A school flying club wants an indoor helium blimp that pupils can put together, fly by hand radio and use to carry small experiments over a sports hall. Drones are too loud and too heavy to fly above a class. A blimp that barely sinks when its motors stop gives beginners time to think.

The pilot must be able to drive it ahead, turn it on the spot, slide it sideways, and make it climb and descend. Experiments change from lesson to lesson, and the craft must float level with or without one. It flies in short bursts in still air, at about 20 °C and near sea level. Between lessons it stays inflated, so it has to pass through the hall's door and lie in the store. Beginners fly it on a line.

The maker is a small school workshop that builds ten a year. It can't have tooling made for this product, and pupils assemble it with hand tools.

| Need | Target or limit |
|---|---|
| Payload, carried level | 120 g |
| Weight beyond lift, motors idle, full payload | 0 to 3 g |
| Climb | still climbs when 3 g heavy |
| Door to pass, inflated | 800 mm clear width |
| Length, inflated | 1,700 mm at most |
| Control | 2.4 GHz hand radio; ahead, turn, sideways, up, down |
| Motor stop | by a switch on the radio, and on loss of signal |
| Battery change | by bare hands, with nothing else taken off |
| Volume | 10 a year |

---

**Lift first, because every gram comes out of the payload**

Helium at 20 °C lifts about 1.04 g a litre. I allow 68 g for the film, 9.5 g for closing the neck, 47 g for the gondola with its leads, 8.5 g for the cell and 2.7 g for hook-and-loop dots. That makes 136 g. With 120 g of payload the hull needs about 245 litres.

A ball of that volume would be 776 mm across. It needs the least film, but it leaves 12 mm a side in the door and holds no heading. A slim hull 500 mm wide would have to grow to about 2.05 m, too long for the store. I settle on 588 mm wide, 568 mm high and 1,490 mm long with the neck. It is bought as one metallised polyester envelope, two panels sealed along a flange. The club's lines tie through that flange near the tail, one on each side.

The craft must float the same with and without an experiment, so 120 g of ballast takes the payload's place: seven steel discs of 15 g and four of 3 g, with a pinch of putty for the last grams. They sit on dots centred about 96 mm ahead of the gondola's post, which balances the clip on the tail. A payload hangs at the same place.

**Five movements from four fixed rotors**

Fins and a rudder do almost nothing at walking pace. Two tilting rotors would drive, turn and climb, but not slide sideways, and they add servos, pivots and wires that flex. Four fixed rotors have no joints besides their own bearings. Two push ahead and, run against each other, turn the craft on the spot. Two face outward; one alone pulls the craft sideways.

The outward pair also does the climbing. Their seats lean in by 8° at the top, so when both pull, the sideways forces cancel and 2 × 0.39 N × sin 8° = 0.11 N is left, or 11 g of lift. Holding 3 g takes about 0.11 N from each rotor. A fifth rotor pointing up would lift better, but adds a motor and a controller. To descend, the pilot lets the craft sink or runs the pair backward, for about half the force by my estimate.

With all four motors on one straight bar, the outer discs would cut through the inner ones unless their hubs stood beyond 90 mm from the middle. Instead the frame is a U in plan. The inner motors sit on the bar's aft face at 49 mm, and the outer ones on cheeks that carry them 31 mm forward. The frame stays 119 mm wide, and the blades pass each other with about 5 mm to spare.

**Motor and propeller**

Each propeller is 76 mm across. For 0.39 N, the ideal power through that disc is 2.3 W. A 51 mm one would need 3.5 W before any losses, which is all the shaft power I have: 3.5 mN m at 9,600 rpm. The motor is a bought 1104 outrunner of 4,300 rpm a volt, which gives 2.22 mN m an ampere before its own friction. It is rated for 2.7 mN m steady and 3.5 at the peak, so full throttle is for bursts only. At 9,600 rpm its back voltage is 2.2 V. That leaves 2 V of a full cell to drive 1.7 A through the 0.9 ohm winding, the leads and the bridges. Two 1.5 × 4 mm ball bearings carry the shaft, and the propeller is pushed straight onto it.

At the peak the winding loses 1.7² × 0.9 = 2.6 W. I expect the motor's base to reach about 70 °C, still to be tested. That rules out PLA and leaves PETG no margin, so the motors' frame is ASA, which bears about 90 °C. ASA is also a sixth lighter than PETG, so the saddle above it is ASA too.

**Two prints, so that post and saddle bend along their layers**

At ten a year with no tooling, the gondola is filament-printed. As a single print, either the post or the saddle would bend across its layers. So the motor frame prints on its aft face, the saddle on its underside, and a tenon glued with epoxy joins them.

The frame's bar is a channel. Its walls and the cheeks are 1.2 mm thick, and 2.4 mm under each motor. A 4 mm screw then reaches 1.6 mm into the motor's base. The lean of the cheeks helps here too: a straight driver reaches the outer motors' screws with its axis about 6.5 mm below the opposite cheek. The post rises 41.5 mm from the bar's middle, which keeps the inner blade tips 3.5 mm below the saddle's underside and about 28 mm from the film. At its highest window it bends under 0.78 N × 39.6 mm = 31 N mm, or 1.3 MPa on 5.6 × 5 mm of plastic. Handling is the harder load, above all on the cheeks, which bend across their layers; what knock they bear has still to be worked out.

The saddle must pass the thrust to a thin film. The inner pair's 0.78 N acts about 64 mm below the dots, so 50 N mm tips the gondola. Four feet, 72 mm apart across and 110 mm along, turn that into 0.23 N a dot.

**Power and wiring**

One board carries the processor, gyro, 2.4 GHz receiver and four speed controllers. Separate modules would weigh more and need wiring between them. It sits on two rubber grommets between saddle and film, with about 5 mm left above its sockets. Each motor has three leads that loop up to a 2 A plug on the board's edge. The single 300 mAh cell hangs on two dots under a tongue ahead of the post. Its plug meets a socket glued to the front of the post, where fingers reach it. Four motors at full throttle draw a little under 4 × 1.7 = 6.8 A, as the cell's voltage sags; the cell's protection opens at 9 A and the plug is good for 15 A.

**Closing the neck**

A knot would crease the film, and a heat seal can't be reopened to top up the gas. A one-piece printed PETG clip, with a bending strap for a hinge and a hook for a latch, presses the flat neck into a foam strip.

**Assembly and service**

The inner motors go onto the frame first, then the outer ones. The saddle is glued on, the board screwed down, the cell's socket glued to the post and the motors plugged in. The hull is filled and clipped, the gondola pressed onto its four dots, and the weights added. Propellers go on after that, the outer ones the other way up so that they pull. The cell comes next, then putty for the final trim, and the cell's plug last.

**Check against the brief**

- Payload 120 g: to be tested. It all but floats on paper with pure helium, with no reserve. Each 1% of air in the gas costs about 2.5 g. It floats level on paper if the payload's centre hangs where the ballast's was; the longer hull needs that place worked out anew.
- Idle weight 0 to 3 g: missed. On paper it is 1.7 g heavy at full payload with pure helium, but about 4 g with 1% of air. The hull must grow: a tenth more length, to about 1,640 mm, adds 25 g of lift for 7 g of film. The 18 g left have to cover air in the gas and the propellers' guards, and extra ballast takes up any surplus. How the clip holds the longer hull's neck has to be worked out with it.
- Climb when 3 g heavy: to be tested. On paper 11 g is available, but the outer rotors blow onto their own cheeks, so the real figure will be lower.
- Door 800 mm: met, about 610 mm over the folded flange.
- Length 1,700 mm: met, 1,490 mm. The longer hull, at about 1,640 mm, leaves 60 mm, to be checked again once the guards are weighed.
- Five movements by 2.4 GHz radio: provided for; the mixing of the four motors is to be tested.
- Motor stop: the switch or a lost signal turns all bridges off; to be tested. The cell's plug is the only hard disconnect.
- Battery change: to be tested. The cell unplugs and peels off downward with nothing else removed. But the two front feet take most of that pull on dots no stronger than the cell's own, so the other hand has to steady the saddle.
- Ten a year: met, with no tooling.
- Hand tools: a small screwdriver and glue do the pupils' part, provided the board comes with its sockets, pigtail and aerial soldered in, and the motors and cell with their plugs on.
- Noise: not shown; it has to be measured at full throttle, above a class.
- Staying inflated: not shown; the lift lost between lessons has to be measured on a filled, clipped hull.
- Flying on a line: provided for, but the line's weight has to go into the lift sum, and the flange needs a pull test at the knots.

The propellers have no guards and are the lowest points, so they touch the floor first on landing, and they spin within reach of pupils' fingers, hair and eyes. Each needs a light guard that a hand or the floor meets before the blades; its weight, and its room where the blades pass each other with 5 mm to spare, have to be worked out. So has a way for its arms past the motors' leads and past the driver that reaches the outer motors' screws from under the opposite cheek. Until then this need is missed: the model that follows has neither these guards nor the longer hull yet, and it can't be released without both.

Two more weak spots stay open. All four motors at full throttle empty the cell in about three minutes, and the club has yet to be asked how long a flight must last. The thrust acts well below the hull, so a hard burst lifts the nose: with the centre of mass an estimated 206 mm below the hull's axis, by about 12° at the start and more as drag builds up. Once drag matches thrust, 0.78 N × 346 mm against 2.5 N × 206 mm makes it about 32°. The mixing must cap the forward throttle, at a value still to be set.

design.py (build123d, millimetres) builds the pieces and their assembly, and ends with product, the parts list, where each made piece names the folder of its shop programs. Its other words: bodies: what moves as one, the first standing still; joins: how the copies of a body hold; joints: a tree, each at 0 in the pose drawn; flexible: thin and springy; cables: drawn only; order: each copy with the way it comes from, and how far; show: about six seconds of the product at work; stands: false if it is held, hung or bolted down; yearly: how many are made in a year; spec: the ratings, loads, sizes and flows of such a product; drives: what moves each axis; tools: tool points with their payload; balances: it walks, flies, swims or balances. Part 1 of 2:

FILE: design.py
"""An indoor helium blimp with four fixed rotors on a printed gondola.

x runs along the motor bar, +y toward the nose, z up; the origin lies under the post.
"""

import math
from itertools import pairwise

from build123d import *


# Heights, with the lowest blade tip just off the floor
BAR_Z = 38
AXIS_Z = BAR_Z + 346

# Envelope: two panels of aluminised polyester and polyethylene, 1.15 g a cubic centimetre, sealed along a level flange
FILM, NECK_FILM = 0.025, 0.05  # a flat filling valve doubles the neck's film; its loose inner end is left out
HALF_WIDTH, HALF_HEIGHT = 294, 284
NOSE_L, NOSE_FULLNESS, NOSE_HALF = 725, 2.05, 24  # long enough for 245 litres
TAIL_L, TAIL_FULLNESS_W, TAIL_FULLNESS_H = 725, 2.45, 2.6
NECK_L, NECK_HALF = 22, 30
NECK_TWIST, NECK_TWIST_L = 27, 90
FLANGE = 18
SECTION_STEPS = 24
# Creases run up and down from the seam: station, depth at the seam, angle at which they die out
AFT_CREASES = [(-666, 4, 45), (-615, 5, 45), (-579, 5, 75), (-531, 5, 55), (-472, 5, 90), (-377, 5, 65),
               (-326, 5, 90), (-234, 5, 70), (-185, 4, 65), (-79, 4, 60), (-18, 3, 55)]
FORE_CREASES = [(70, 4, 55), (160, 5, 60), (245, 4, 60), (335, 5, 55), (430, 4, 55), (525, 4, 45), (620, 3, 35)]
CREASES, CREASE_W = AFT_CREASES + FORE_CREASES, 5
TAIL_CREASE_Y, TAIL_CREASE_DEPTH = -636, 3  # one crease runs round the tail's underside, deepest at the keel
PUCKER, PUCKER_PITCH, PUCKER_REACH = 1.2, 18, 60
# The flange folds up and down, on the left (-1) and the right (1): station, how far its edge stands out, and up
FOLDS = {-1: [(-TAIL_L, 8, 0), (-695, 9, 14), (-650, 8, 19), (-480, 8, 18), (-400, 9, 16), (-345, 11, 13), (-255, 10, -15),
              (-150, 11, -11), (-105, 10, 10), (60, 6, 8), (170, 5, 3), (260, 8, -12), (400, 12, 10), (590, FLANGE, 0)],
         1: [(-TAIL_L, 8, 0), (-650, 10, 6), (-580, 12, -14), (-500, 11, 16), (-320, 9, 16), (-200, 11, -13), (-60, 10, -14),
             (40, 11, 13), (190, 9, 15), (360, 11, -12), (590, FLANGE, 0)]}
TETHER_Y, TETHER_D = -640, 0.5

# Neck clip: one springy piece, with a strap for a hinge and a hook for a latch
CLIP_L, CLIP_H, CLIP_W, CLIP_WALL, CLIP_END_H = 98, 17, 10, 0.9, 21
CLIP_Y = -TAIL_L - NECK_L + 2
STRAP_T, STRAP_SLOT, STRAP_ROOT = 0.9, 1.1, 6
# The hook thins toward its barb, so that it bends 1.4 mm within 1.1% of strain; it takes 5 N to free
HOOK_T, HOOK_TIP_T, HOOK_SLOT, HOOK_BARB, HOOK_PLAY, HOOK_ROOT = 2, 1.3, 0.5, 1.4, 0.3, 2
# A wedge on the lower jaw's tip enters between two flared cheeks of the upper jaw, and keys the jaws across and lengthwise
WEDGE_FROM, WEDGE_W, WEDGE_H, WEDGE_ANGLE, WEDGE_LEAD_IN, WEDGE_PLAY = 42.6, 7.8, 4.2, 50, 1.2, 0.4
JAW_POCKETS, LIP_W, LIP_GAP, JAW_BITE = 3, 1.6, 0.4, 0.1
# The rib squeezes the seal by 37% at the strap, and by 25% where the hook's play and the jaws' bow have been taken up
SEAL_L, SEAL_W, SEAL_T, SEAL_R, SEAL_SQUEEZE, RIB_W = 84, 4.6, 3, 0.5, 1.1, 2
SEAL_Y, SEAL_Z = 4, SEAL_SQUEEZE - JAW_BITE - SEAL_T

# Motor frame; its origin is the middle of the bar
BAR_H, WEB_T, POST_T = 16, 1.2, 5
AFT_FACE = -POST_T / 2
BAR_WINDOW_H, BAR_WINDOW_Z, WINDOW_R = 11.4, 0.5, 1.2
MID_WINDOW_W, SIDE_WINDOW_W, SIDE_WINDOW_X = 19, 13, 27.5
POST_W, POST_TOP, POST_ROOT_R = 16, 41.5, 2
POST_WINDOW_W, POST_WINDOW_H, POST_WINDOW_Z, POST_WINDOW_PITCH = 10.4, 7.2, 25, 11
TENON_W, TENON_H, TENON_PLAY, TENON_KEY, LEAD_IN = 14.4, 7, 0.15, 1.5, 0.5
TENON_WINDOW_W, TENON_WINDOW_H = 8, 3.4
INNER_X, INNER_CLOCK = 49, 45
# The cheeks lean in at the top: the end rotors pull a little upward, and the line of each screw passes under the other cheek
CHEEK_X, END_Y, CHEEK_LEAN = 58.5, 31, 8
CHEEK_WINDOW_Y, CHEEK_WINDOW_L, CHEEK_WINDOW_H = 14, 17, 10
GUSSET_W, GUSSET_END_W, BAR_FLANGE_T = 9, 3, 1.2
# Micro motor seat: three M1.4 screws on a 6.6 circle, in a pad that thickens the web
SEAT_PCD, SEAT_HOLE, SEAT_BORE, SEAT_START, SEAT_D, SEAT_T = 6.6, 1.7, 3.6, 30, 10.4, 2.4

# Saddle: a crescent on two runners; its origin is the middle of its underside, over the post
SADDLE_HALF, SADDLE_FLAT, SADDLE_RISE, SADDLE_H, TIP_H = 67, 21, 16, 7.6, 2
SADDLE_AFT, SADDLE_FORE, RIM_T, TIP_L = -11, 8.6, 1.2, 2.4
BOARD_Y = SADDLE_FORE - RIM_T / 2
# Four feet, 72 by 110 apart, pass the thrust's 50 N mm to the film as 0.23 N a dot
FOOT_X, FOOT_PITCH, FOOT_T = 36, 110, 0.9
RUNNER_T, RUNNER_LOW, RUNNER_HIGH, RUNNER_END_H, STAY_H = 1.6, 1.4, 9, 2, 3.6
BOSS_D, BOSS_TOP, BOSS_PILOT, BOSS_LEAD_IN = 4.8, 9, 1.7, 2.4
TONGUE_T, SPINE_END_H = 0.8, 2

# Flight controller: two screws on the diagonal of the 25.5 mm whoop pattern
BOARD_W, BOARD_T, BOARD_R, BOARD_SCREW_X, BOARD_HOLE, EAR_R = 36, 1, 2, 18, 3, 3.8
GROMMET_D, GROMMET_LIP = 5, 0.8  # the lips as squeezed by 20%
BOARD_SCREW_D, BOARD_SCREW_L = 2.2, 9.5  # 2.3 d of full thread in the boss
BOARD_Z = BOSS_TOP + GROMMET_LIP
AERIAL_AT, AERIAL_HOLE, AERIAL_D = (-2.5, 10), 0.6, 1
PIGTAIL_AT, PIGTAIL_HOLE = (-10.25, 14.5), 1.3
# Plugs: poles, pitch, the socket's width and height, its mouth and back from its origin, how far the plug stands out
MOTOR_PLUG = dict(poles=3, pitch=2, w=7.9, h=4.8, mouth=6.25, back=1.35, grip=2)  # JST PH, 2 A a contact
CELL_PLUG = dict(poles=2, pitch=2.5, w=6, h=3.6, mouth=4, back=4, grip=7)  # A30, the 15 A form of BT2.0
SOCKET_WALL, PLUG_DEPTH, PLUG_KEY, PLUG_TIGHT, PLUG_LEAD_IN = 0.5, 3.2, 1, 0.03, 0.3
MOTOR_SOCKET_X, MOTOR_SOCKET_Y, MOTOR_PIN_D, MOTOR_PIN_HOLE = 13.55, 7.75, 0.55, 0.75
CELL_SOCKET_X, CELL_SOCKET_Z, CELL_SOCKET_TILT, LEDGE_T = -4, 16.5, 20, 1.2  # on the post, where fingers reach it
CELL_SOCKET_SEAT = Pos(CELL_SOCKET_X, AFT_FACE + POST_T, CELL_SOCKET_Z) * Rot(Y=CELL_SOCKET_TILT) * Rot(X=-90)
PHASE_D, LEAD_D = 0.9, 1.2
SLEEVE_D, SLEEVE_WALL = 3.6, 0.3

# Cell, hook-and-loop dots and trim weights
CELL_L, CELL_W, CELL_T, CELL_Y, CELL_DOT_X = 36, 17, 6.5, 44, 8.5
GUARD_L, GUARD_W, GUARD_T = 5, 15, 4  # the cell's protection board under its tape
DOT_D, DOT_T = 15, 1
# Seven weights of 15 g and four of 3 g give any ballast up to 120 g within 3 g, and putty the rest, to 0.1 g
WEIGHT_D, FINE_WEIGHT_D, WEIGHT_T, PUTTY_D, PUTTY_T = 35, 16, 2, 12, 2.6
# They lie ahead of the gondola, against the clip on the tail; each place off the keel stands for a pair
WEIGHT_SPOTS = [(0, 68), (25, 94), (61, 88), (45, 124)]
FINE_WEIGHT_SPOTS, PUTTY_Y = [(55, 56), (10, 120)], 140
PAYLOAD_Y = 96  # the middle of the ballast, which puts the centre of mass plumb under the centre of the gas

# Outrunner 1104, along z from the face that sits on the frame
BASE_D, BASE_H, TUBE_D, SHOULDER_D, TUBE_BORE = 12.6, 1.8, 4.8, 5.6, 3.3
BASE_VENT_R, BASE_VENT_W, BASE_VENT_ARC = 4.5, 1.8, 40
LEAD_CHANNEL_W, LEAD_CHANNEL_Z, LEAD_EXIT_Z, LEAD_ROOT_Z = 3.2, 1.2, 1.6, 2.1
STACK_D, STACK_H, STACK_Z, TEETH = 11, 4, 3.4, 9
YOKE_D, TOOTH_W, SHOE_T, SLOT_MOUTH = 6, 0.9, 0.4, 0.7
COIL_W, COIL_END, COIL_FROM, COIL_TO, STAR_H = 2.1, 0.6, 3.2, 4.9, 0.8
BEARING_D, BEARING_W, INNER_RING_D, OUTER_RING_BORE = 4, 1.2, 2.3, 3.2  # 681X
BELL_D, BELL_WALL, BELL_Z, BELL_TOP = 14, 0.45, 2.9, 8.3
MAGNETS, MAGNET_T, MAGNET_H, MAGNET_ARC = 12, 0.85, 4.6, 26
CAP_T, CAP_HUB_D, CAP_TOP, CAP_VENTS, CAP_VENT_D, CAP_VENT_R = 0.9, 4, 9.9, 6, 3.2, 4.3
SHAFT_D, SHAFT_TAIL, GROOVE_D = 1.5, 0.9, 1.1
WASHER_D, WASHER_T, CIRCLIP_D, CIRCLIP_T = 2.3, 0.2, 2.8, 0.3
SCREW_D, SCREW_PITCH, SCREW_L, SCREW_HEAD_D, SCREW_HEAD_H = 1.4, 0.3, 4, 3, 0.6
STACK_TOP = STACK_Z + STACK_H

# Propeller: five blades, 76 mm, pushed onto the shaft
HUB_D, HUB_H, HUB_GRIP = 7.5, 5, 0.01
BLADES, PROP_PITCH, BLADE_STEEPEST, BLADE_CAMBER = 5, 50, 42, 0.04
# radius, leading edge, trailing edge, thickness
BLADE_ROWS = [(2.8, 1.6, -1.6, 0.9), (8, 3.8, -3, 0.75), (15, 6.8, -4.8, 0.65), (22, 7.4, -5.6, 0.55),
              (30, 5.8, -6.4, 0.5), (35, 3.4, -6.6, 0.4), (37.5, 1, -6.2, 0.35)]

# The four rotors: name, seat on the frame, hand, whether it pushes (1) or pulls (-1), angle at which the first blade stands
LEFT_CHEEK, RIGHT_CHEEK = (Plane((way * CHEEK_X, END_Y, 0), (0, way, 0), (way, 0, 0)).location * Rot(X=-CHEEK_LEAN) for way in (-1, 1))
LEFT_END_CLOCK = -120
ROTORS = [
    ("left end", LEFT_CHEEK * Rot(Z=LEFT_END_CLOCK), 1, -1, 5 - LEFT_END_CLOCK),
    ("left inner", Plane((-INNER_X, AFT_FACE, 0), (1, 0, 0), (0, -1, 0)).location * Rot(Z=-INNER_CLOCK), -1, 1, INNER_CLOCK - 80),
    ("right inner", Plane((INNER_X, AFT_FACE, 0), (1, 0, 0), (0, -1, 0)).location * Rot(Z=INNER_CLOCK), 1, 1, -INNER_CLOCK - 89),
    ("right end", RIGHT_CHEEK, -1, -1, -12),
]
SEATS = [seat for _, seat, *_ in ROTORS]
ON_FLOOR = (Align.CENTER, Align.CENTER, Align.MIN)


# ---------------------------------------------------------------- envelope

def eased(table, y):
    """The values at y on smooth curves through the table's rows."""
    y = min(max(y, table[0][0]), table[-1][0])
    before, after = next(pair for pair in pairwise(table) if y <= pair[1][0])
    share = (1 - math.cos(math.pi * (y - before[0]) / (after[0] - before[0]))) / 2
    return [a + (b - a) * share for a, b in zip(before[1:], after[1:])]


def girth(y, more=0):
    """Half width and half height of the hull at station y; with more, of an outline that much further out."""
    if y > 0:
        full = math.sqrt(max(1 - (y / (NOSE_L + more)) ** NOSE_FULLNESS, 0))
        return NOSE_HALF + (HALF_WIDTH + more - NOSE_HALF) * full, HALF_HEIGHT * full
    aft = min(-y / TAIL_L, 1)
    return (NECK_HALF + more + (HALF_WIDTH - NECK_HALF) * (1 - aft ** TAIL_FULLNESS_W),
            HALF_HEIGHT * (1 - aft ** TAIL_FULLNESS_H))


def dent(y, side, angle, pucker):
    """How far creases and puckers draw the film in, at that angle from the seam."""
    def fade(reach):
        return math.cos(math.pi / 2 * min(angle / reach, 1)) ** 2

    creases = sum(depth * math.exp(-abs(y - at) / CREASE_W) * fade(reach) for at, depth, reach in CREASES)
    if side < 0:
        creases += TAIL_CREASE_DEPTH * math.exp(-abs(y - TAIL_CREASE_Y) / CREASE_W) * math.sin(math.radians(angle))
    return creases + pucker * fade(PUCKER_REACH)


def twist(y):
    return NECK_TWIST * min(max(1 - (y + TAIL_L) / NECK_TWIST_L, 0), 1) ** 2


def flange_line(y, way):
    """From the seam to the flange's free edge, on the left (-1) or the right (1)."""
    out, up = eased(FOLDS[way], y)
    return Vector(way * max(girth(y, out)[0] - girth(y)[0], 1), 0, up)


def film_section(y, side, pucker):
    """The cut through the upper (1) or lower (-1) panel at station y: flange, arch, flange."""
    half_w, half_h = girth(y)
    wall = FILM if y > -TAIL_L else NECK_FILM
    inner, outer, flanges = [], [], []
    for k in range(SECTION_STEPS + 1):
        turn = math.pi * k / SECTION_STEPS
        deep = dent(y, side, math.degrees(min(turn, math.pi - turn)), pucker)
        inner.append(Vector((half_w - deep) * math.cos(turn), y, side * max(half_h - deep, 0) * math.sin(turn)))
        outer.append(inner[-1] + Vector(wall * math.cos(turn), 0, side * wall))
    for k, way in ((0, 1), (-1, -1)):
        out = flange_line(y, way)
        film = Vector(0, 0, side * wall * out.length / abs(out.X))
        outer[k] = inner[k] + out * (wall / abs(out.X)) + film
        flanges.append([Edge.make_line(a, b) for a, b in pairwise([inner[k], inner[k] + out, inner[k] + out + film, outer[k]])])
    inside, outside = (Edge.make_spline(points, parameters=list(range(len(points)))) for points in (inner, outer))
    return Wire([inside, *flanges[1], outside, *flanges[0]]).rotate(Axis.Y, twist(y))


def bay_stations(start, end):
    """Stations and pucker depths of the film between two creases."""
    if end <= -TAIL_L:
        between = []
    elif end >= NOSE_L:
        between = [(start + (end - start) * math.sin(math.pi / 2 * k / 8), 0) for k in range(1, 8)]
    else:
        steps = 4 * round((end - start) / PUCKER_PITCH)
        between = [(start + (end - start) * k / steps, PUCKER * math.sin(math.pi * k / 4) ** 2) for k in range(1, steps)]
    return [(start, 0), *between, (end, 0)]


def panel(side):
    """One panel, lofted bay by bay from the neck to the nose."""
    joints = sorted([-TAIL_L - NECK_L, -TAIL_L, TAIL_CREASE_Y, *(crease[0] for crease in CREASES), NOSE_L, NOSE_L + FLANGE])
    skin = []
    for start, end in pairwise(joints):
        bay = Solid.make_loft([film_section(y, side, pucker) for y, pucker in bay_stations(start, end)])
        skin += [face for face in bay.faces()
                 if face.geom_type != GeomType.PLANE or all(abs(face.center().Y - y) > FILM for y in joints[1:-1])]
    with BuildPart() as film:
        add(Solid(Shell(skin)), clean=False)
    return film.part


def make_upper_panel():
    return panel(1)


def make_lower_panel():
    return panel(-1)


def on_belly(x, y):
    """The place on the belly's skin under (x, y), about the hull's axis, with its z pointing out of the hull."""
    def skin(x, y):
        half_w, half_h = girth(y)
        return Vector(x, y, -half_h * math.sqrt(1 - (x / half_w) ** 2))

    across, along = skin(x + 1, y) - skin(x - 1, y), skin(x, y + 1) - skin(x, y - 1)
    return Plane(skin(x, y), across, along.cross(across)).location * Pos(Z=FILM)


def make_neck_clip():
    end, top, end_top = CLIP_L / 2, CLIP_H / 2, CLIP_END_H / 2
    jaw_from, jaw_to = -end + STRAP_T + STRAP_SLOT, end - HOOK_T - HOOK_SLOT
    jaws = [(SEAL_Z + SEAL_T, top), (-top, SEAL_Z)]
    catch, lip_h = -top - HOOK_PLAY, JAW_BITE - SEAL_Z
    barb, hook_tip, cheeks_from = jaw_to - HOOK_BARB, end - HOOK_T + HOOK_TIP_T, WEDGE_FROM - WEDGE_PLAY
    with BuildPart() as wedge:
        with BuildSketch(Plane.YZ.offset(WEDGE_FROM)) as key:
            with Locations((CLIP_W / 2, JAW_BITE)):
                Trapezoid(WEDGE_W, WEDGE_H, WEDGE_ANGLE, align=(Align.CENTER, Align.MIN))
            with Locations((0, SEAL_Z)):
                Rectangle(CLIP_W, lip_h, align=Align.MIN)
        extrude(amount=jaw_to - WEDGE_FROM)
        with BuildSketch(Plane.XZ), Locations((WEDGE_FROM, JAW_BITE + WEDGE_H)):
            Polygon((0, 0), (0, -1.5 * WEDGE_LEAD_IN), (WEDGE_LEAD_IN, 0), align=None)
        extrude(amount=-CLIP_W, mode=Mode.SUBTRACT)
    with BuildPart() as clip:
        with BuildSketch(Plane.XZ):
            for low, high in jaws:
                with Locations((jaw_from, low)):
                    Rectangle(jaw_to - jaw_from, high - low, align=Align.MIN)
            # the strap that both jaws hang on
            with Locations((-end, 0)):
                Rectangle(STRAP_T, CLIP_END_H - 2, align=(Align.MIN, Align.CENTER))
            with Locations(*[(STRAP_ROOT / 2 - end, way * (top + end_top) / 2) for way in (-1, 1)]):
                RectangleRounded(STRAP_ROOT, end_top - top + 1, 0.8)
            # the hook, with a lead-in on its barb and a lip for the thumb
            Polygon((jaw_to, top), (jaw_to, top - HOOK_ROOT), (end - HOOK_T, top - HOOK_ROOT), (end - HOOK_T, catch),
                    (barb, catch), (barb, catch - 0.4), (end - HOOK_T, catch - 3.4), (end, catch - 3.4), (end, catch - 2.4),
                    (hook_tip, catch - 1.4), (hook_tip, catch), (end, top - HOOK_ROOT), (end, top - 1), (end - 1, top), align=None)
        extrude(amount=-CLIP_W)
        # pockets, open toward the hull
        pocket_pitch = (cheeks_from - jaw_from - 3 * CLIP_WALL) / JAW_POCKETS
        with BuildSketch(Plane.XZ.offset(-CLIP_W)):
            for low, high in jaws:
                with Locations(((jaw_from + cheeks_from) / 2, (low + high) / 2)), GridLocations(pocket_pitch, 0, JAW_POCKETS, 1):
                    RectangleRounded(pocket_pitch - CLIP_WALL, high - low - 2 * CLIP_WALL, 1)
        extrude(amount=CLIP_W - CLIP_WALL, mode=Mode.SUBTRACT)
        # the seal lies in a groove between two lips, and a rib presses the neck into it; a third lip hides the gap
        with BuildSketch(Plane.YZ):
            with Locations((0, SEAL_Z)):
                Rectangle(LIP_W, lip_h, align=Align.MIN)
            Polygon((CLIP_W - LIP_W - lip_h, SEAL_Z), (CLIP_W, SEAL_Z), (CLIP_W, JAW_BITE), (CLIP_W - LIP_W, JAW_BITE), align=None)
            with Locations((0, JAW_BITE + LIP_GAP)):
                Rectangle(SEAL_Y, SEAL_SQUEEZE, align=Align.MIN)
        extrude(amount=min(-jaw_from, jaw_to), both=True)
        with BuildSketch(Plane.YZ), Locations((SEAL_Y, SEAL_Z + SEAL_T)):
            Trapezoid(RIB_W + 2 * SEAL_SQUEEZE, SEAL_SQUEEZE, 45, rotation=180, align=(Align.CENTER, Align.MIN))
        extrude(amount=cheeks_from, both=True)
        # beyond the seal, the upper jaw's cheeks and the wedge between them
        with BuildSketch(Plane.YZ.offset(cheeks_from)), Locations((0, JAW_BITE + WEDGE_PLAY)):
            Rectangle(CLIP_W, SEAL_SQUEEZE, align=Align.MIN)
        extrude(amount=jaw_to - cheeks_from)
        with BuildSketch(Plane.YZ.offset(cheeks_from)):
            offset(key.sketch_local, WEDGE_PLAY, kind=Kind.INTERSECTION, mode=Mode.ADD)
            split(bisect_by=Plane.XZ.offset(-JAW_BITE), keep=Keep.BOTTOM)
        extrude(amount=jaw_to - cheeks_from, mode=Mode.SUBTRACT)
        add(wedge.part)
    return clip.part


def make_clip_seal():
    with BuildPart() as seal:
        with BuildSketch():
            RectangleRounded(SEAL_L, SEAL_W, SEAL_R)
        extrude(amount=SEAL_T)
    return seal.part


def disc(d):
    with BuildPart() as weight:
        with BuildSketch():
            Circle(d / 2)
        extrude(amount=WEIGHT_T)
    return weight.part


def make_trim_weight():
    return disc(WEIGHT_D)


def make_fine_trim_weight():
    return disc(FINE_WEIGHT_D)


def make_trim_putty():
    with BuildPart() as putty:
        Cylinder(PUTTY_D / 2, PUTTY_T, align=ON_FLOOR)
        fillet(putty.edges().sort_by(Axis.Z)[-1], PUTTY_T / 2)
    return putty.part


def make_dot():
    with BuildPart() as dot:
        Cylinder(DOT_D / 2, DOT_T, align=ON_FLOOR)
    return dot.part


# ---------------------------------------------------------------- gondola

def gable_window(length, width):
    """A window along y whose ends are chamfered at 45 degrees, so that it prints upright without support."""
    with BuildSketch() as window:
        Rectangle(width, length)
        chamfer(window.vertices(), width * 0.3)
    return window.sketch


def tenon():
    """The post's tenon in plan; its fore corners are cut off, so that it goes in one way only."""
    with BuildSketch() as outline:
        Rectangle(TENON_W, POST_T)
        chamfer(outline.vertices().group_by(Axis.Y)[-1], TENON_KEY)
    return outline.sketch


def make_motor_frame():
    fore, past, cheek_face = AFT_FACE + POST_T, CHEEK_X + SEAT_T, Plane(RIGHT_CHEEK)
    aft_face = Plane.XZ.offset(-AFT_FACE)
    # the cheeks run forward, so that the end propellers clear the inner ones
    with BuildPart() as cheek:
        with BuildSketch(Plane.YZ.offset(past)):
            with Locations((AFT_FACE, 0)):
                Rectangle(END_Y - AFT_FACE, BAR_H, align=(Align.MIN, Align.CENTER))
            with Locations((END_Y, 0)):
                Circle(BAR_H / 2)
            with Locations((CHEEK_WINDOW_Y, 0)):
                add(gable_window(CHEEK_WINDOW_L, CHEEK_WINDOW_H), rotation=90, mode=Mode.SUBTRACT)
        extrude(amount=-3 * SEAT_T)
        split(bisect_by=cheek_face.offset(-WEB_T))
        # each flange of the bar runs on along the cheek as a gusset
        for way in (-1, 1):
            z = way * (BAR_H - BAR_FLANGE_T) / 2
            outside = CHEEK_X - z * math.tan(math.radians(CHEEK_LEAN))
            with BuildSketch(Plane.XY.offset(z)):
                Polygon((past, fore), (past, END_Y), (outside - WEB_T / 2, END_Y), (outside - GUSSET_END_W, END_Y - GUSSET_END_W),
                        (outside - GUSSET_W, fore), align=None)
            extrude(amount=BAR_FLANGE_T / 2, both=True)
    with BuildPart() as frame:
        # the bar is a channel, open toward the nose; its flanges are as deep as the post
        with BuildSketch(aft_face):
            Rectangle(2 * past, BAR_H)
        extrude(amount=-WEB_T)
        with BuildSketch(aft_face) as post:
            Rectangle(2 * past, BAR_H)
            Rectangle(2 * past, BAR_H - 2 * BAR_FLANGE_T, mode=Mode.SUBTRACT)
            with GridLocations(MID_WINDOW_W + WEB_T, 0, 2, 1):
                Rectangle(WEB_T, BAR_H)
            with Locations((0, BAR_H / 2)):
                Rectangle(POST_W, POST_TOP - BAR_H / 2, align=(Align.CENTER, Align.MIN))
            fillet([v for v in post.vertices() if abs(v.Y - BAR_H / 2) < 0.1 and abs(v.X) < POST_W], POST_ROOT_R)
        extrude(amount=-POST_T)
        add(cheek.part)
        split(bisect_by=cheek_face, keep=Keep.BOTTOM)
        split(bisect_by=Plane.YZ)
        mirror(about=Plane.YZ)
        with BuildSketch(Plane.XY.offset(POST_TOP)):
            add(tenon())
        extrude(amount=TENON_H)
        chamfer(frame.faces().sort_by(Axis.Z)[-1].edges(), LEAD_IN)
        with BuildSketch(aft_face):
            with Locations((0, BAR_WINDOW_Z)):
                RectangleRounded(MID_WINDOW_W, BAR_WINDOW_H, WINDOW_R)
                with GridLocations(2 * SIDE_WINDOW_X, 0, 2, 1):
                    RectangleRounded(SIDE_WINDOW_W, BAR_WINDOW_H, WINDOW_R)
            with Locations((0, POST_WINDOW_Z)), GridLocations(0, POST_WINDOW_PITCH, 1, 3):
                RectangleRounded(POST_WINDOW_W, POST_WINDOW_H, WINDOW_R)
            with Locations((0, POST_TOP + TENON_H / 2)):
                RectangleRounded(TENON_WINDOW_W, TENON_WINDOW_H, WINDOW_R)
        extrude(amount=-POST_T, mode=Mode.SUBTRACT)
        # a ledge on the lowest rung gives the cell's socket a second face to be glued to
        with BuildSketch(CELL_SOCKET_SEAT), Locations((0, -CELL_PLUG["w"] / 2)):
            Rectangle(CELL_PLUG["back"] + CELL_PLUG["mouth"], LEDGE_T, align=(Align.CENTER, Align.MAX))
        extrude(amount=CELL_PLUG["h"])
        # motor seats; the pads' flanks slope, so that they print without support
        with Locations(*[seat * Pos(Z=-SEAT_T) for seat in SEATS]):
            Cone(SEAT_D / 2, SEAT_D / 2 + SEAT_T - WEB_T, SEAT_T - WEB_T, align=ON_FLOOR)
        with BuildSketch(*SEATS):
            Circle(SEAT_BORE / 2)
            with PolarLocations(SEAT_PCD / 2, 3, SEAT_START):
                Circle(SEAT_HOLE / 2)
        extrude(amount=-SEAT_T, mode=Mode.SUBTRACT)
    return frame.part


def crescent():
    """The saddle across the craft: a flat middle, and two arcs that run up to each tip."""
    with BuildSketch() as section:
        with BuildLine():
            for middle, tip in ((0, SADDLE_RISE), (SADDLE_H, SADDLE_RISE + TIP_H)):
                Line((0, middle), (SADDLE_FLAT, middle))
                TangentArc((SADDLE_FLAT, middle), (SADDLE_HALF, tip), tangent=(1, 0))
            Line((SADDLE_HALF, SADDLE_RISE), (SADDLE_HALF, SADDLE_RISE + TIP_H))
            mirror(about=Plane.YZ)
        make_face()
    return section.sketch


def on_foot(way, fore):
    """The place on the belly over the left (-1) or right (1), aft (-1) or fore (1) foot."""
    return on_belly(way * FOOT_X, BOARD_Y + fore * FOOT_PITCH / 2)


def make_saddle():
    mortise_w, collar = TENON_W + 2 * TENON_PLAY, POST_T + 2 * (TENON_PLAY + RIM_T)
    spine_x, tongue_end = (mortise_w + RIM_T) / 2, CELL_Y + DOT_D / 2
    # the right feet's upper faces lie along the belly, a pair of dots below it
    feet = [Pos(Z=AXIS_Z - BAR_Z - POST_TOP) * on_foot(1, fore) * Pos(Z=2 * DOT_T) for fore in (-1, 1)]
    heel, aft_root, fore_root, toe = ((foot * Pos(0, along * (DOT_D - RUNNER_T) / 2, FOOT_T / 2)).position
                                      for foot in feet for along in (1, -1))
    with BuildPart() as saddle:
        # two rims that meet at the crescent's tips, and the post's collar between them
        with BuildSketch():
            half = [(SADDLE_HALF, SADDLE_AFT), (SADDLE_HALF, SADDLE_AFT + TIP_L), (FOOT_X, SADDLE_FORE)]
            plan = Polygon(*half, *[(-x, y) for x, y in reversed(half)], align=None)
            offset(plan, -RIM_T, kind=Kind.INTERSECTION, mode=Mode.SUBTRACT)
            Rectangle(2 * spine_x, collar)
            offset(tenon(), TENON_PLAY, kind=Kind.INTERSECTION, mode=Mode.SUBTRACT)
        extrude(amount=SADDLE_RISE + TIP_H)
        with BuildSketch(Plane.XZ.offset(-SADDLE_AFT)):
            add(crescent())
        extrude(amount=SADDLE_AFT - SADDLE_FORE, mode=Mode.INTERSECT)
        # the collar's side walls run on as a spine, to the tongue that the cell hangs under
        with BuildSketch(Plane.YZ.offset(spine_x)):
            Polygon((SADDLE_AFT, 0), (tongue_end, 0), (tongue_end, SPINE_END_H), (SADDLE_FORE, SADDLE_H), (SADDLE_AFT, SADDLE_H), align=None)
        spine = extrude(amount=RIM_T / 2, both=True)
        with BuildSketch(), Locations((0, CELL_Y)):
            SlotCenterToCenter(2 * CELL_DOT_X + RIM_T, DOT_D)
        extrude(amount=TONGUE_T)
        # a runner on each side rises fore and aft to a foot for a dot
        with BuildSketch(Plane.YZ.offset(FOOT_X)):
            Polygon((heel.Y, heel.Z - RUNNER_END_H), (SADDLE_AFT, RUNNER_LOW), (SADDLE_FORE, RUNNER_LOW), (toe.Y, toe.Z - RUNNER_END_H),
                    (toe.Y, toe.Z), (fore_root.Y, fore_root.Z), (SADDLE_FORE, RUNNER_HIGH), (SADDLE_AFT, RUNNER_HIGH),
                    (aft_root.Y, aft_root.Z), (heel.Y, heel.Z), align=None)
        runner = extrude(amount=RUNNER_T / 2, both=True)
        with BuildSketch(*feet):
            Circle(DOT_D / 2)
        pads = extrude(amount=FOOT_T)
        # a stay from each rim braces the runner sideways
        stays = []
        for rim_y, root in ((SADDLE_AFT + RIM_T / 2, aft_root), (BOARD_Y, fore_root)):
            start = Vector(BOARD_SCREW_X, rim_y, SADDLE_H - STAY_H)
            run = Vector(FOOT_X, root.Y, root.Z - FOOT_T - STAY_H) - start
            length = math.hypot(run.X, run.Y)
            with BuildSketch(Plane(start, (run.X, run.Y), (run.Y, -run.X))):
                Polygon((0, 0), (length, run.Z), (length, run.Z + STAY_H), (0, STAY_H), align=None)
            stays.append(extrude(amount=RIM_T / 2, both=True))
        mirror([spine, runner, *stays, *pads.solids()], about=Plane.YZ)
        # the board's two bosses stand on the fore rim
        with BuildSketch(), Locations((0, BOARD_Y)), GridLocations(2 * BOARD_SCREW_X, 0, 2, 1):
            Circle(BOSS_D / 2)
        extrude(amount=BOSS_TOP)
        with Locations((0, BOARD_Y, BOSS_TOP)), GridLocations(2 * BOARD_SCREW_X, 0, 2, 1):
            CounterSinkHole(BOSS_PILOT / 2, BOSS_LEAD_IN / 2, counter_sink_angle=90)
    return saddle.part


# ---------------------------------------------------------------- electrics

def socket_place(way, fore):
    """A motor's socket on the board's left (-1) or right (1) edge: its origin is the middle of its pins, its x points out."""
    return Pos(way * MOTOR_SOCKET_X, fore * MOTOR_SOCKET_Y, BOARD_T) * Rot(Z=90 - 90 * way)


MOTOR_SOCKETS = [socket_place(way, fore) for way, fore in ((-1, 1), (-1, -1), (1, -1), (1, 1))]


def poles(plug):
    return GridLocations(0, plug["pitch"], 1, plug["poles"])


def make_flight_controller():
    with BuildPart() as board:
        with BuildSketch() as outline:
            RectangleRounded(BOARD_W, BOARD_W, BOARD_R)
            with GridLocations(2 * BOARD_SCREW_X, 0, 2, 1):
                Circle(EAR_R)
            fillet([v for v in outline.vertices() if EAR_R / 2 < abs(v.Y) < 2 * EAR_R], BOARD_R / 2)
            with GridLocations(2 * BOARD_SCREW_X, 0, 2, 1):
                Circle(BOARD_HOLE / 2, mode=Mode.SUBTRACT)
            with Locations(*[(p.position.X, p.position.Y) for p in MOTOR_SOCKETS]), poles(MOTOR_PLUG):
                Circle(MOTOR_PIN_HOLE / 2, mode=Mode.SUBTRACT)
            with Locations(PIGTAIL_AT), poles(CELL_PLUG):
                Circle(PIGTAIL_HOLE / 2, mode=Mode.SUBTRACT)
            with Locations(AERIAL_AT):
                Circle(AERIAL_HOLE / 2, mode=Mode.SUBTRACT)
        extrude(amount=BOARD_T)
    return board.part


def plug_nose(plug, tight=0):
    """The outline that a plug and its socket share, with the key on top."""
    with BuildSketch() as nose:
        with Locations((0, plug["h"] / 2)):
            Rectangle(plug["w"] - 2 * SOCKET_WALL + tight, plug["h"] - 2 * SOCKET_WALL + tight)
            Rectangle(PLUG_KEY, plug["h"] / 2, align=(Align.CENTER, Align.MIN))
    return nose.sketch


def socket(plug):
    with BuildPart() as housing:
        with Locations((-plug["back"], 0)):
            Box(plug["back"] + plug["mouth"], plug["w"], plug["h"], align=(Align.MIN, Align.CENTER, Align.MIN))
        with BuildSketch(Plane.YZ.offset(plug["mouth"])):
            add(plug_nose(plug))
        extrude(amount=-PLUG_DEPTH, mode=Mode.SUBTRACT)
    return housing.part


def plug_body(plug):
    with BuildPart() as body:
        with BuildSketch(Plane.YZ.offset(plug["mouth"])):
            add(plug_nose(plug, PLUG_TIGHT))
        extrude(amount=-PLUG_DEPTH)
        chamfer(body.faces().sort_by(Axis.X)[0].edges(), PLUG_LEAD_IN)
        with Locations((plug["mouth"], 0, SOCKET_WALL / 2)):
            Box(plug["grip"], plug["w"], plug["h"] - SOCKET_WALL / 2, align=(Align.MIN, Align.CENTER, Align.MIN))
    return body.part


def make_motor_socket():
    with BuildPart() as header:
        add(socket(MOTOR_PLUG))
        with BuildSketch(), poles(MOTOR_PLUG):
            Circle(MOTOR_PIN_D / 2)
        extrude(amount=-2 * BOARD_T)
    return header.part


def make_motor_plug():
    return plug_body(MOTOR_PLUG)


def make_cell_socket():
    return socket(CELL_PLUG)


def make_cell_plug():
    return plug_body(CELL_PLUG)


def make_grommet():
    with BuildPart() as grommet:
        Cylinder(BOARD_HOLE / 2, BOARD_T, align=ON_FLOOR)
        with Locations((0, 0, -GROMMET_LIP), (0, 0, BOARD_T)):
            Cylinder(GROMMET_D / 2, GROMMET_LIP, align=ON_FLOOR)
        Hole(BOARD_SCREW_D / 2)
    return grommet.part


def pan_screw(d, length, head_d, head_h, point):
    with BuildPart() as screw:
        Cylinder(head_d / 2, head_h, align=ON_FLOOR)
        fillet(screw.edges().sort_by(Axis.Z)[-1], head_h / 2)
        with BuildSketch(Plane.XY.offset(head_h)):
            Rectangle(head_d * 0.55, d / 5)
            Rectangle(d / 5, head_d * 0.55)
        extrude(amount=-head_h * 0.6, mode=Mode.SUBTRACT)
        with BuildSketch():
            Circle(d / 2)
        extrude(amount=-length)
        chamfer(screw.faces().sort_by(Axis.Z)[0].edges(), *point)
    return screw.part


def make_board_screw():
    return pan_screw(BOARD_SCREW_D, BOARD_SCREW_L, 4.2, 1.8, (1.75, 0.9))


def make_motor_screw():
    return pan_screw(SCREW_D, SCREW_L, SCREW_HEAD_D, SCREW_HEAD_H, (0.15,))


def make_cell():
    with BuildPart() as cell:
        Box(CELL_L, CELL_W, CELL_T, align=ON_FLOOR)
        fillet(cell.edges(), 1)
        with Locations((CELL_L / 2, 0, CELL_T / 2)):
            Box(GUARD_L, GUARD_W, GUARD_T, align=(Align.MIN, Align.CENTER, Align.CENTER))
    return cell.part


def make_lead_sleeve():
    with BuildPart() as sleeve:
        Cylinder(SLEEVE_D / 2, (SLEEVE_TO - SLEEVE_FROM).length, align=ON_FLOOR)
        Hole(SLEEVE_D / 2 - SLEEVE_WALL)
    return sleeve.part


# ---------------------------------------------------------------- motor and propeller

def ring(outer_d, inner_d, low, high):
    with BuildPart() as piece:
        with BuildSketch(Plane.XY.offset(low)):
            Circle(outer_d / 2)
            Circle(inner_d / 2, mode=Mode.SUBTRACT)
        extrude(amount=high - low)
    return piece.part


def make_motor_base():
    with BuildPart() as base:
        with BuildSketch(Plane.XZ):
            Polygon((BEARING_D / 2, 0), (BASE_D / 2, 0), (BASE_D / 2, BASE_H), (SHOULDER_D / 2 - 0.3, BASE_H),
                    (SHOULDER_D / 2, STACK_Z), (TUBE_D / 2, STACK_Z), (TUBE_D / 2, STACK_TOP), (BEARING_D / 2, STACK_TOP),
                    (BEARING_D / 2, STACK_TOP - BEARING_W), (TUBE_BORE / 2, STACK_TOP - BEARING_W),
                    (TUBE_BORE / 2, BEARING_W), (BEARING_D / 2, BEARING_W), align=None)
        revolve(axis=Axis.Z)
        vent = Edge.make_circle(BASE_VENT_R, start_angle=90 - BASE_VENT_ARC / 2, end_angle=90 + BASE_VENT_ARC / 2)
        with BuildSketch():
            with PolarLocations(SEAT_PCD / 2, 3, SEAT_START):
                Circle(SCREW_D / 2)
            with PolarLocations(0, 3):
                SlotArc(vent, BASE_VENT_W)
        extrude(amount=BASE_H, mode=Mode.SUBTRACT)
        # the three leads come bonded in a channel through the rim, which keeps them off the bell
        with BuildSketch(Plane.XY.offset(LEAD_CHANNEL_Z)), Locations((0, BASE_VENT_R)):
            Rectangle(LEAD_CHANNEL_W, BASE_D / 2 - BASE_VENT_R, align=(Align.CENTER, Align.MIN))
        extrude(amount=BASE_H - LEAD_CHANNEL_Z, mode=Mode.SUBTRACT)
    return base.part


def make_stator_stack():
    with BuildPart() as stack:
        with BuildSketch(Plane.XY.offset(STACK_Z)):
            Circle(STACK_D / 2)
            Circle(STACK_D / 2 - SHOE_T, mode=Mode.SUBTRACT)
            with PolarLocations(STACK_D / 2, TEETH, 180 / TEETH):
                Rectangle(3 * SHOE_T, SLOT_MOUTH, mode=Mode.SUBTRACT)
            with PolarLocations(0, TEETH):
                Rectangle((STACK_D - SHOE_T) / 2, TOOTH_W, align=(Align.MIN, Align.CENTER))
            Circle(YOKE_D / 2)
            Circle(TUBE_D / 2, mode=Mode.SUBTRACT)
        extrude(amount=STACK_H)
    return stack.part


def make_winding():
    """Nine coils, and under them the ring of cross-overs that the three leads are soldered to."""
    with BuildPart() as coil:
        with BuildSketch(Plane.YZ.offset(COIL_FROM)), Locations((0, STACK_Z + STACK_H / 2)):
            RectangleRounded(COIL_W, STACK_H + 2 * COIL_END, COIL_END)
            Rectangle(TOOTH_W, STACK_H, mode=Mode.SUBTRACT)
        extrude(amount=COIL_TO - COIL_FROM)
    star_top = STACK_Z - COIL_END + 0.1
    with BuildPart() as winding:
        add(ring(2 * COIL_TO - 0.6, 2 * COIL_FROM + 0.6, star_top - STAR_H, star_top))
        with PolarLocations(0, TEETH):
            add(coil.part)
    return winding.part


def make_bearing_outer_ring():
    """The outer ring with the room that its balls and cage take."""
    with BuildPart() as outer:
        add(ring(BEARING_D, OUTER_RING_BORE, 0, BEARING_W))
        add(ring(OUTER_RING_BORE, INNER_RING_D + 0.06, BEARING_W / 4, 3 * BEARING_W / 4))
    return outer.part


def make_bearing_inner_ring():
    return ring(INNER_RING_D, SHAFT_D, 0, BEARING_W)


def make_rotor_ring():
    return ring(BELL_D, BELL_D - 2 * BELL_WALL, BELL_Z, BELL_TOP)


def make_magnet():
    with BuildPart() as magnet:
        with BuildSketch(Plane.XZ), Locations((BELL_D / 2 - BELL_WALL - MAGNET_T / 2, STACK_Z + STACK_H / 2)):
            Rectangle(MAGNET_T, MAGNET_H)
        revolve(axis=Axis.Z, revolution_arc=MAGNET_ARC)
    return magnet.part


def make_rotor_cap():
    rim, spigot, under = BELL_D / 2, BELL_D / 2 - BELL_WALL, BELL_TOP + 0.2
    with BuildPart() as cap:
        with BuildSketch(Plane.XZ):
            Polygon((SHAFT_D / 2, STACK_TOP), (INNER_RING_D / 2, STACK_TOP), (CAP_HUB_D / 2, under), (spigot - 0.5, under),
                    (spigot - 0.5, BELL_TOP - 0.5), (spigot, BELL_TOP - 0.5), (spigot, BELL_TOP), (rim, BELL_TOP),
                    (rim, BELL_TOP + CAP_T / 2), (spigot, BELL_TOP + CAP_T), (CAP_HUB_D / 2, BELL_TOP + CAP_T),
                    (CAP_HUB_D / 2, CAP_TOP), (SHAFT_D / 2, CAP_TOP), align=None)
        revolve(axis=Axis.Z)
        with PolarLocations(CAP_VENT_R, CAP_VENTS):
            Cylinder(CAP_VENT_D / 2, CAP_TOP, align=ON_FLOOR, mode=Mode.SUBTRACT)
    return cap.part


def make_motor_shaft():
    with BuildPart() as shaft:
        with BuildSketch(Plane.XY.offset(-SHAFT_TAIL)):
            Circle(SHAFT_D / 2)
        extrude(amount=SHAFT_TAIL + CAP_TOP + HUB_H + 0.3)
        chamfer(shaft.edges().filter_by(GeomType.CIRCLE), 0.15)
        add(ring(SHAFT_D + 1, GROOVE_D, -WASHER_T - CIRCLIP_T, -WASHER_T), mode=Mode.SUBTRACT)
    return shaft.part


def make_shaft_washer():
    return ring(WASHER_D, SHAFT_D, -WASHER_T, 0)


def make_circlip():
    with BuildPart() as circlip:
        add(ring(CIRCLIP_D, GROOVE_D, -WASHER_T - CIRCLIP_T, -WASHER_T))
        Box(CIRCLIP_D, 0.8 * GROOVE_D, CIRCLIP_D, align=(Align.MIN, Align.CENTER, Align.CENTER), mode=Mode.SUBTRACT)
    return circlip.part


def make_left_hand_propeller():
    """It blows away from the motor, along +z, when it turns from x toward y."""
    with BuildPart() as blade:
        for radius, lead, trail, thickness in BLADE_ROWS:
            angle = min(math.degrees(math.atan(PROP_PITCH / (2 * math.pi * radius))), BLADE_STEEPEST)
            half = (lead - trail) / math.cos(math.radians(angle)) / 2
            with BuildSketch(Plane.YZ.offset(radius) * Pos((lead + trail) / 2, HUB_H / 2) * Rot(Z=-angle)):
                with BuildLine():
                    for bulge in (thickness / 2, -thickness / 2):
                        Spline((half, 0), (half / 4, bulge - BLADE_CAMBER * 2 * half), (-half, 0))
                make_face()
        loft()
    with BuildPart() as prop:
        Cylinder(HUB_D / 2, HUB_H, align=ON_FLOOR)
        chamfer(prop.edges().filter_by(GeomType.CIRCLE), 0.4)
        with PolarLocations(0, BLADES):
            add(blade.part)
        Hole((SHAFT_D - HUB_GRIP) / 2)
    return prop.part


def make_right_hand_propeller():
    return mirror(make_left_hand_propeller(), about=Plane.XZ)

# ---------------------------------------------------------------- places

HULL = Pos(Z=AXIS_Z)
FRAME = Pos(Z=BAR_Z)
SADDLE = FRAME * Pos(Z=POST_TOP)
BOARD = SADDLE * Pos(0, BOARD_Y, BOARD_Z)
CELL = SADDLE * Pos(0, CELL_Y, -2 * DOT_T - CELL_T)
CLIP = HULL * Pos(Y=CLIP_Y) * Rot(Y=NECK_TWIST)
MOTORS = [FRAME * seat for seat in SEATS]
BEARINGS = [motor * Pos(Z=z) for motor in MOTORS for z in (0, STACK_TOP - BEARING_W)]
BOARD_SCREWS = [BOARD * Pos(X=way * BOARD_SCREW_X) for way in (-1, 1)]
CELL_SOCKET = FRAME * CELL_SOCKET_SEAT
WEIGHTS, FINE_WEIGHTS = ([HULL * on_belly(across, y) for x, y in spots for across in sorted({-x, x})]
                         for spots in (WEIGHT_SPOTS, FINE_WEIGHT_SPOTS))
PUTTY = HULL * on_belly(0, PUTTY_Y)
# A pair of dots stands with its loop side on the film or the cell, and its z toward the hook side
FOOT_DOTS = [HULL * on_foot(way, fore) for way in (-1, 1) for fore in (-1, 1)]
CELL_DOTS = [CELL * Pos(way * CELL_DOT_X, 0, CELL_T) for way in (-1, 1)]
DOT_PAIRS = FOOT_DOTS + CELL_DOTS + WEIGHTS + FINE_WEIGHTS

# The ways of the four motor leads between plug and motor, about the middle of the bar, each with its wires' spread
SLEEVE_FROM, SLEEVE_TO = Vector(-31, 16.5, 38.5), Vector(-42, 20.5, 26)
LEAD_WAYS = [
    [((-27, 15.8, 49), (0, 1.2, 0)), *[(SLEEVE_FROM + (SLEEVE_TO - SLEEVE_FROM) * share, (0.3, 0.9, 0)) for share in (0, 0.3, 0.7, 1)],
     ((-47.5, 21.5, 15), (0, 1, 0)), ((-49, 19, -6), (0, 1, 0)), ((-51, 17, -16), (0, 1, 0)), ((-55.5, 16.5, -20), (0, 1, 0)),
     ((-60.5, 17, -15.5), (0, 1, 0)), ((-61.6, 20, -8), (0, 0.8, -0.6))],
    [((-27, 0.3, 49), (0, 1.2, 0)), ((-25.5, 0.3, 40), (0.5, 1, 0)), ((-22.5, 0, 31), (1.6, 0.5, 0)), ((-26, -3, 20), (1.3, 0, -0.6)),
     ((-37, -4.9, 11), (0.7, 0, -0.8))],
    [((27.4, 0.3, 49), (0, -1.2, 0)), ((30.5, 0.3, 39), (0.6, -1, 0)), ((38, 0, 29), (1.8, -0.5, 0.6)), ((37.5, -3.5, 18), (1.3, 0, 0)),
     ((40, -4.9, 10), (0.9, 0, 0.5))],
    [((27.4, 15.8, 49), (0, -1.2, 0)), ((33, 16, 39), (0, -1.2, 0)), ((45, 20, 29), (1.2, -1, 0.8)), ((52, 26, 19), (0.6, -1, 0.4)),
     ((57.5, 30.5, 12.5), (0, -1, 0))],
]
PIGTAIL_WAY = [((-10.5, 21, 40), (0, -1.8, 0)), ((-13, 14, 31), (0.8, -1, 1)), ((-13.5, 6, 22), (1.2, 0, 1.2))]
CELL_LEAD_WAY = [((17, 7, 11), (0, 0, 1.6)), ((30, 15, 13), (-0.6, 0, 1.5)), ((34, 30, 22), (-1, 1.2, 0.4)),
                 ((31, 42, 33), (0, 1.8, 0))]
AERIAL_WAY = [(-2.5, 18, 42), (-8, 18, 30), (-18, 18, 14)]
# The tethers run on to the ceiling or a hand; only their first length is drawn
TETHER_RUNS = {-1: (-40, 10, 95), 1: (70, 30, 165)}

if __name__ == "__main__":
    dot, weight, fine_weight = make_dot(), make_trim_weight(), make_fine_trim_weight()
    grommet, board_screw, motor_screw = make_grommet(), make_board_screw(), make_motor_screw()
    base, stack, winding = make_motor_base(), make_stator_stack(), make_winding()
    outer_ring, inner_ring = make_bearing_outer_ring(), make_bearing_inner_ring()
    cap, rotor_ring, magnet = make_rotor_cap(), make_rotor_ring(), make_magnet()
    shaft, washer, circlip = make_motor_shaft(), make_shaft_washer(), make_circlip()
    left_hand, right_hand = make_left_hand_propeller(), make_right_hand_propeller()
    motor_socket, motor_plug = make_motor_socket(), make_motor_plug()
    # a propeller that pulls is pushed on the other way up
    hubs = [(FRAME * seat * Pos(Z=CAP_TOP + HUB_H / 2) * Rot(Z=angle) * Rot(X=90 - 90 * pushes) * Pos(Z=-HUB_H / 2), hand)
            for _, seat, hand, pushes, angle in ROTORS]
    seat_screws = [spot * Pos(Z=-SEAT_T) * Rot(X=180) for spot in PolarLocations(SEAT_PCD / 2, 3, SEAT_START)]
    assembly = Compound(children=[
        FRAME * make_motor_frame(),  # Motor frame-1
        SADDLE * make_saddle(),  # Saddle-1
        HULL * make_upper_panel(),  # Upper panel-1
        HULL * make_lower_panel(),  # Lower panel-1
        CLIP * make_neck_clip(),  # Neck clip-1
        CLIP * Pos(0, SEAL_Y, SEAL_Z) * make_clip_seal(),  # Clip seal-1
        *[place * dot for place in DOT_PAIRS],  # Loop dot
        *[place * Pos(Z=DOT_T) * dot for place in DOT_PAIRS],  # Hook dot
        *[place * Pos(Z=2 * DOT_T) * weight for place in WEIGHTS],  # Trim weight
        *[place * Pos(Z=2 * DOT_T) * fine_weight for place in FINE_WEIGHTS],  # Fine trim weight
        PUTTY * make_trim_putty(),  # Trim putty-1
        BOARD * make_flight_controller(),  # Flight controller-1
        *[place * grommet for place in BOARD_SCREWS],  # Grommet
        *[place * Pos(Z=BOARD_T + GROMMET_LIP) * board_screw for place in BOARD_SCREWS],  # Board screw
        *[BOARD * place * motor_socket for place in MOTOR_SOCKETS],  # Motor socket
        *[BOARD * place * motor_plug for place in MOTOR_SOCKETS],  # Motor plug
        CELL_SOCKET * make_cell_socket(),  # Cell socket-1
        CELL_SOCKET * make_cell_plug(),  # Cell plug-1
        CELL * make_cell(),  # Cell-1
        FRAME * Plane(SLEEVE_FROM, z_dir=SLEEVE_TO - SLEEVE_FROM).location * make_lead_sleeve(),  # Lead sleeve-1
        *[motor * base for motor in MOTORS],  # Motor base
        *[motor * stack for motor in MOTORS],  # Stator stack
        *[motor * winding for motor in MOTORS],  # Winding
        *[place * outer_ring for place in BEARINGS],  # Bearing outer ring
        *[place * inner_ring for place in BEARINGS],  # Bearing inner ring
        *[motor * shaft for motor in MOTORS],  # Motor shaft
        *[motor * cap for motor in MOTORS],  # Rotor cap
        *[motor * rotor_ring for motor in MOTORS],  # Rotor ring
        *[motor * spot * magnet for motor in MOTORS for spot in PolarLocations(0, MAGNETS)],  # Magnet
        *[motor * washer for motor in MOTORS],  # Shaft washer
        *[motor * circlip for motor in MOTORS],  # Circlip
        *[motor * spot * motor_screw for motor in MOTORS for spot in seat_screws],  # Motor screw
        *[place * left_hand for place, hand in hubs if hand > 0],  # Left-hand propeller
        *[place * right_hand for place, hand in hubs if hand < 0],  # Right-hand propeller
    ])


# ---------------------------------------------------------------- product

def spot(place, *at):
    return (place * Pos(*at)).position


def axis_of(place, *way):
    return spot(place, *way) - place.position


def copies(name, index, each=1):
    """The copies of a piece that belong to the motor, plug or pair with that index."""
    return [f"{name}-{index * each + k + 1}" for k in range(each)]


def cable(d, finish, points, leaving=None, arriving=None):
    """A smooth cable through the points; leaving and arriving are its headings at the two ends."""
    legs = [(b - a).normalized() for a, b in pairwise(points)]
    heads = [leaving or legs[0], *(a + b for a, b in pairwise(legs)), arriving or legs[-1]]
    return {"d": d, "finish": finish, "through": [["hull", list(p), list(h.normalized())] for p, h in zip(points, heads)]}


def plug_wire(plug, place, pole):
    """Where a wire leaves the back of its plug."""
    return spot(place, plug["mouth"] + plug["grip"], pole * plug["pitch"], plug["h"] / 2)


def loop(way, pole):
    return [FRAME.position + Vector(at) + Vector(spread) * pole for at, spread in way]


def phase_wire(index, pole, finish):
    motor, place = MOTORS[index], BOARD * MOTOR_SOCKETS[index]
    across = (-1 if index == 3 else 1) * pole * (PHASE_D + 0.1)
    into_motor = [spot(motor, across, BELL_D / 2 + 0.5, LEAD_EXIT_Z), spot(motor, across, COIL_TO - 0.4, LEAD_ROOT_Z)]
    return cable(PHASE_D, finish, [plug_wire(MOTOR_PLUG, place, -pole), *loop(LEAD_WAYS[index], pole), *into_motor],
                 axis_of(place, 1, 0, 0))


def pigtail(pole, finish):
    """From the board's underside to the back of the cell's socket."""
    pad = spot(BOARD, PIGTAIL_AT[0], PIGTAIL_AT[1] - pole * CELL_PLUG["pitch"])
    into_socket = spot(CELL_SOCKET, -CELL_PLUG["back"], -pole * CELL_PLUG["pitch"], CELL_PLUG["h"] / 2)
    return cable(LEAD_D, finish, [pad, *loop(PIGTAIL_WAY, pole), into_socket], axis_of(BOARD, 0, 0, -1), axis_of(CELL_SOCKET, 1, 0, 0))


def cell_lead(pole, finish):
    into_cell = spot(CELL, CELL_L / 2 + GUARD_L, pole * CELL_PLUG["pitch"], CELL_T / 2)
    return cable(LEAD_D, finish, [plug_wire(CELL_PLUG, CELL_SOCKET, -pole), *loop(CELL_LEAD_WAY, pole), into_cell],
                 axis_of(CELL_SOCKET, 1, 0, 0), axis_of(CELL, -1, 0, 0))


def tether(way):
    seam = Vector(way * girth(TETHER_Y)[0], TETHER_Y, 0)
    knot = HULL.position + (seam + flange_line(TETHER_Y, way) * 0.9).rotate(Axis.Y, twist(TETHER_Y))
    return cable(TETHER_D, "white plastic", [knot, knot + Vector(TETHER_RUNS[way])])


def stator_parts(i):
    return [*copies("Motor base", i), *copies("Stator stack", i), *copies("Winding", i), *copies("Bearing outer ring", i, 2)]


def rotor_parts(i):
    return [*copies("Motor shaft", i), *copies("Rotor cap", i), *copies("Rotor ring", i), *copies("Magnet", i, MAGNETS),
            *copies("Bearing inner ring", i, 2), *copies("Shaft washer", i), *copies("Circlip", i)]


def dot_pair(i):
    return [*copies("Loop dot", i), *copies("Hook dot", i)]


def motor_part(material, finish, grams, **more):
    return {"bought": "brushless outrunner motor 1104, 4300 KV, 3.7 V, 2 A, 0.9 ohm", "material": material, "finish": finish, "grams": grams, **more}


ENVELOPE = {"bought": "foil blimp envelope, 1.5 m, 245 litres", "material": "PET", "finish": "chrome", "grams": 34}
DOTS = {"bought": "self-adhesive hook-and-loop dots 15 mm", "material": "fabric", "finish": "white fabric", "grams": 0.08}
PROPELLER = {"material": "PC", "finish": "#554e46 clear plastic", "grams": 1.25}
PROPELLERS = ["Left-hand propeller-1", "Right-hand propeller-1", "Left-hand propeller-2", "Right-hand propeller-2"]
PHASES = [(-1, "#7a2418 plastic"), (0, "#b8902a plastic"), (1, "black plastic")]
JOINTS = [f"{name} rotor" for name, *_ in ROTORS]
EACH_MOTOR = range(len(ROTORS))
EACH_FOOT_DOT = range(len(FOOT_DOTS))
EACH_CELL_DOT = range(len(FOOT_DOTS), len(FOOT_DOTS + CELL_DOTS))
EACH_WEIGHT_DOT = range(len(FOOT_DOTS + CELL_DOTS), len(DOT_PAIRS))
BALLAST = [*copies("Trim weight", 0, len(WEIGHTS)), *copies("Fine trim weight", 0, len(FINE_WEIGHTS))]


def burst(*turns):
    """Where the four rotors stand after a burst, in turns from the start, each in the sense that its propeller blows."""
    return {joint: 360 * n * hand * pushes for joint, n, (_, _, hand, pushes, _) in zip(JOINTS, turns, ROTORS)}


product = {
    "name": "Indoor blimp",
    "yearly": 10,
    "balances": True,
    "stands": False,
    "pieces": {
        "Motor frame": {"folder": "motor_frame", "material": "ASA", "finish": "black plastic"},
        "Saddle": {"folder": "saddle", "material": "ASA", "finish": "#7d828c plastic"},
        # only its strap and hook bend, and its jaws are stiff
        "Neck clip": {"folder": "neck_clip", "material": "PETG", "finish": "#dddce6 plastic", "flexible": True},
        "Clip seal": {"folder": "clip_seal", "material": "foam", "finish": "white foam"},
        "Trim weight": {"folder": "trim_weight", "material": "stainless steel 304", "finish": "stainless steel"},
        "Fine trim weight": {"folder": "fine_trim_weight", "material": "stainless steel 304", "finish": "stainless steel"},
        "Trim putty": {"bought": "reusable adhesive putty, pinched to weight", "material": "rubber", "finish": "white rubber", "grams": 0.5},
        "Flight controller": {"folder": "flight_controller", "material": "FR4", "finish": "black plastic"},
        "Upper panel": ENVELOPE,
        "Lower panel": ENVELOPE,
        "Loop dot": DOTS,
        "Hook dot": DOTS,
        "Grommet": {"bought": "flight controller grommet M2", "material": "silicone", "finish": "blue silicone", "grams": 0.03},
        "Board screw": {"bought": "TAPPING 2.2x9.5"},
        "Motor socket": {"bought": "JST PH header S3B-PH-K-S, 2 A", "material": "PA6", "finish": "ivory plastic", "grams": 0.2},
        "Motor plug": {"bought": "JST PH plug PHR-3, 2 A", "material": "PA6", "finish": "white plastic", "grams": 0.15},
        "Cell socket": {"bought": "A30 battery socket on a pigtail, 15 A", "material": "PA6", "finish": "black plastic", "grams": 0.3},
        "Cell plug": {"bought": "A30 battery plug, 15 A", "material": "PA6", "finish": "black plastic", "grams": 0.35},
        "Cell": {"bought": "lithium-polymer cell 1S 3.7 V 300 mAh 30 C, protected: cuts off at 3.0 V, 4.25 V and 9 A",
                 "finish": "aluminium", "grams": 8.5},
        "Lead sleeve": {"bought": "heat-shrink sleeve 3.2 mm", "material": "PVC", "finish": "grey plastic", "grams": 0.05},
        "Motor base": motor_part("aluminium 7075-T6", "black paint", 0.5, threads=[
            {"male": False, "d": SCREW_D, "pitch": SCREW_PITCH, "from": list(p.position), "to": list(spot(p, 0, 0, BASE_H))}
            for p in PolarLocations(SEAT_PCD / 2, 3, SEAT_START)]),
        "Stator stack": motor_part("electrical steel M270-35A", "steel", 1.07),
        "Winding": motor_part("copper", "copper", 0.62),
        "Bearing outer ring": motor_part("bearing steel 100Cr6", "steel", 0.05),
        "Bearing inner ring": motor_part("bearing steel 100Cr6", "steel", 0.02),
        "Motor shaft": motor_part("stainless steel 420", "stainless steel", 0.21),
        "Rotor cap": motor_part("aluminium 7075-T6", "black paint", 0.25),
        "Rotor ring": motor_part("steel DC01", "blackened steel", 0.74),
        "Magnet": motor_part("neodymium", "nickel", 0.064),
        "Shaft washer": motor_part("brass C260", "brass", 0.005),
        "Circlip": motor_part("spring steel", "blackened steel", 0.01),
        "Motor screw": {"bought": "wafer head screw M1.4x4, cross recess, with locking patch",
                        "material": "steel", "finish": "blackened steel", "grams": 0.07,
                        "threads": [{"male": True, "d": SCREW_D, "pitch": SCREW_PITCH, "from": [0, 0, 0], "to": [0, 0, -SCREW_L]}]},
        "Left-hand propeller": {"bought": "propeller 76 mm, five blades, 1.5 mm bore, CW", **PROPELLER},
        "Right-hand propeller": {"bought": "propeller 76 mm, five blades, 1.5 mm bore, CCW", **PROPELLER},
    },
    "bodies": {"hull": ["Motor frame-1"], **{JOINTS[i]: [*rotor_parts(i), PROPELLERS[i]] for i in EACH_MOTOR}},
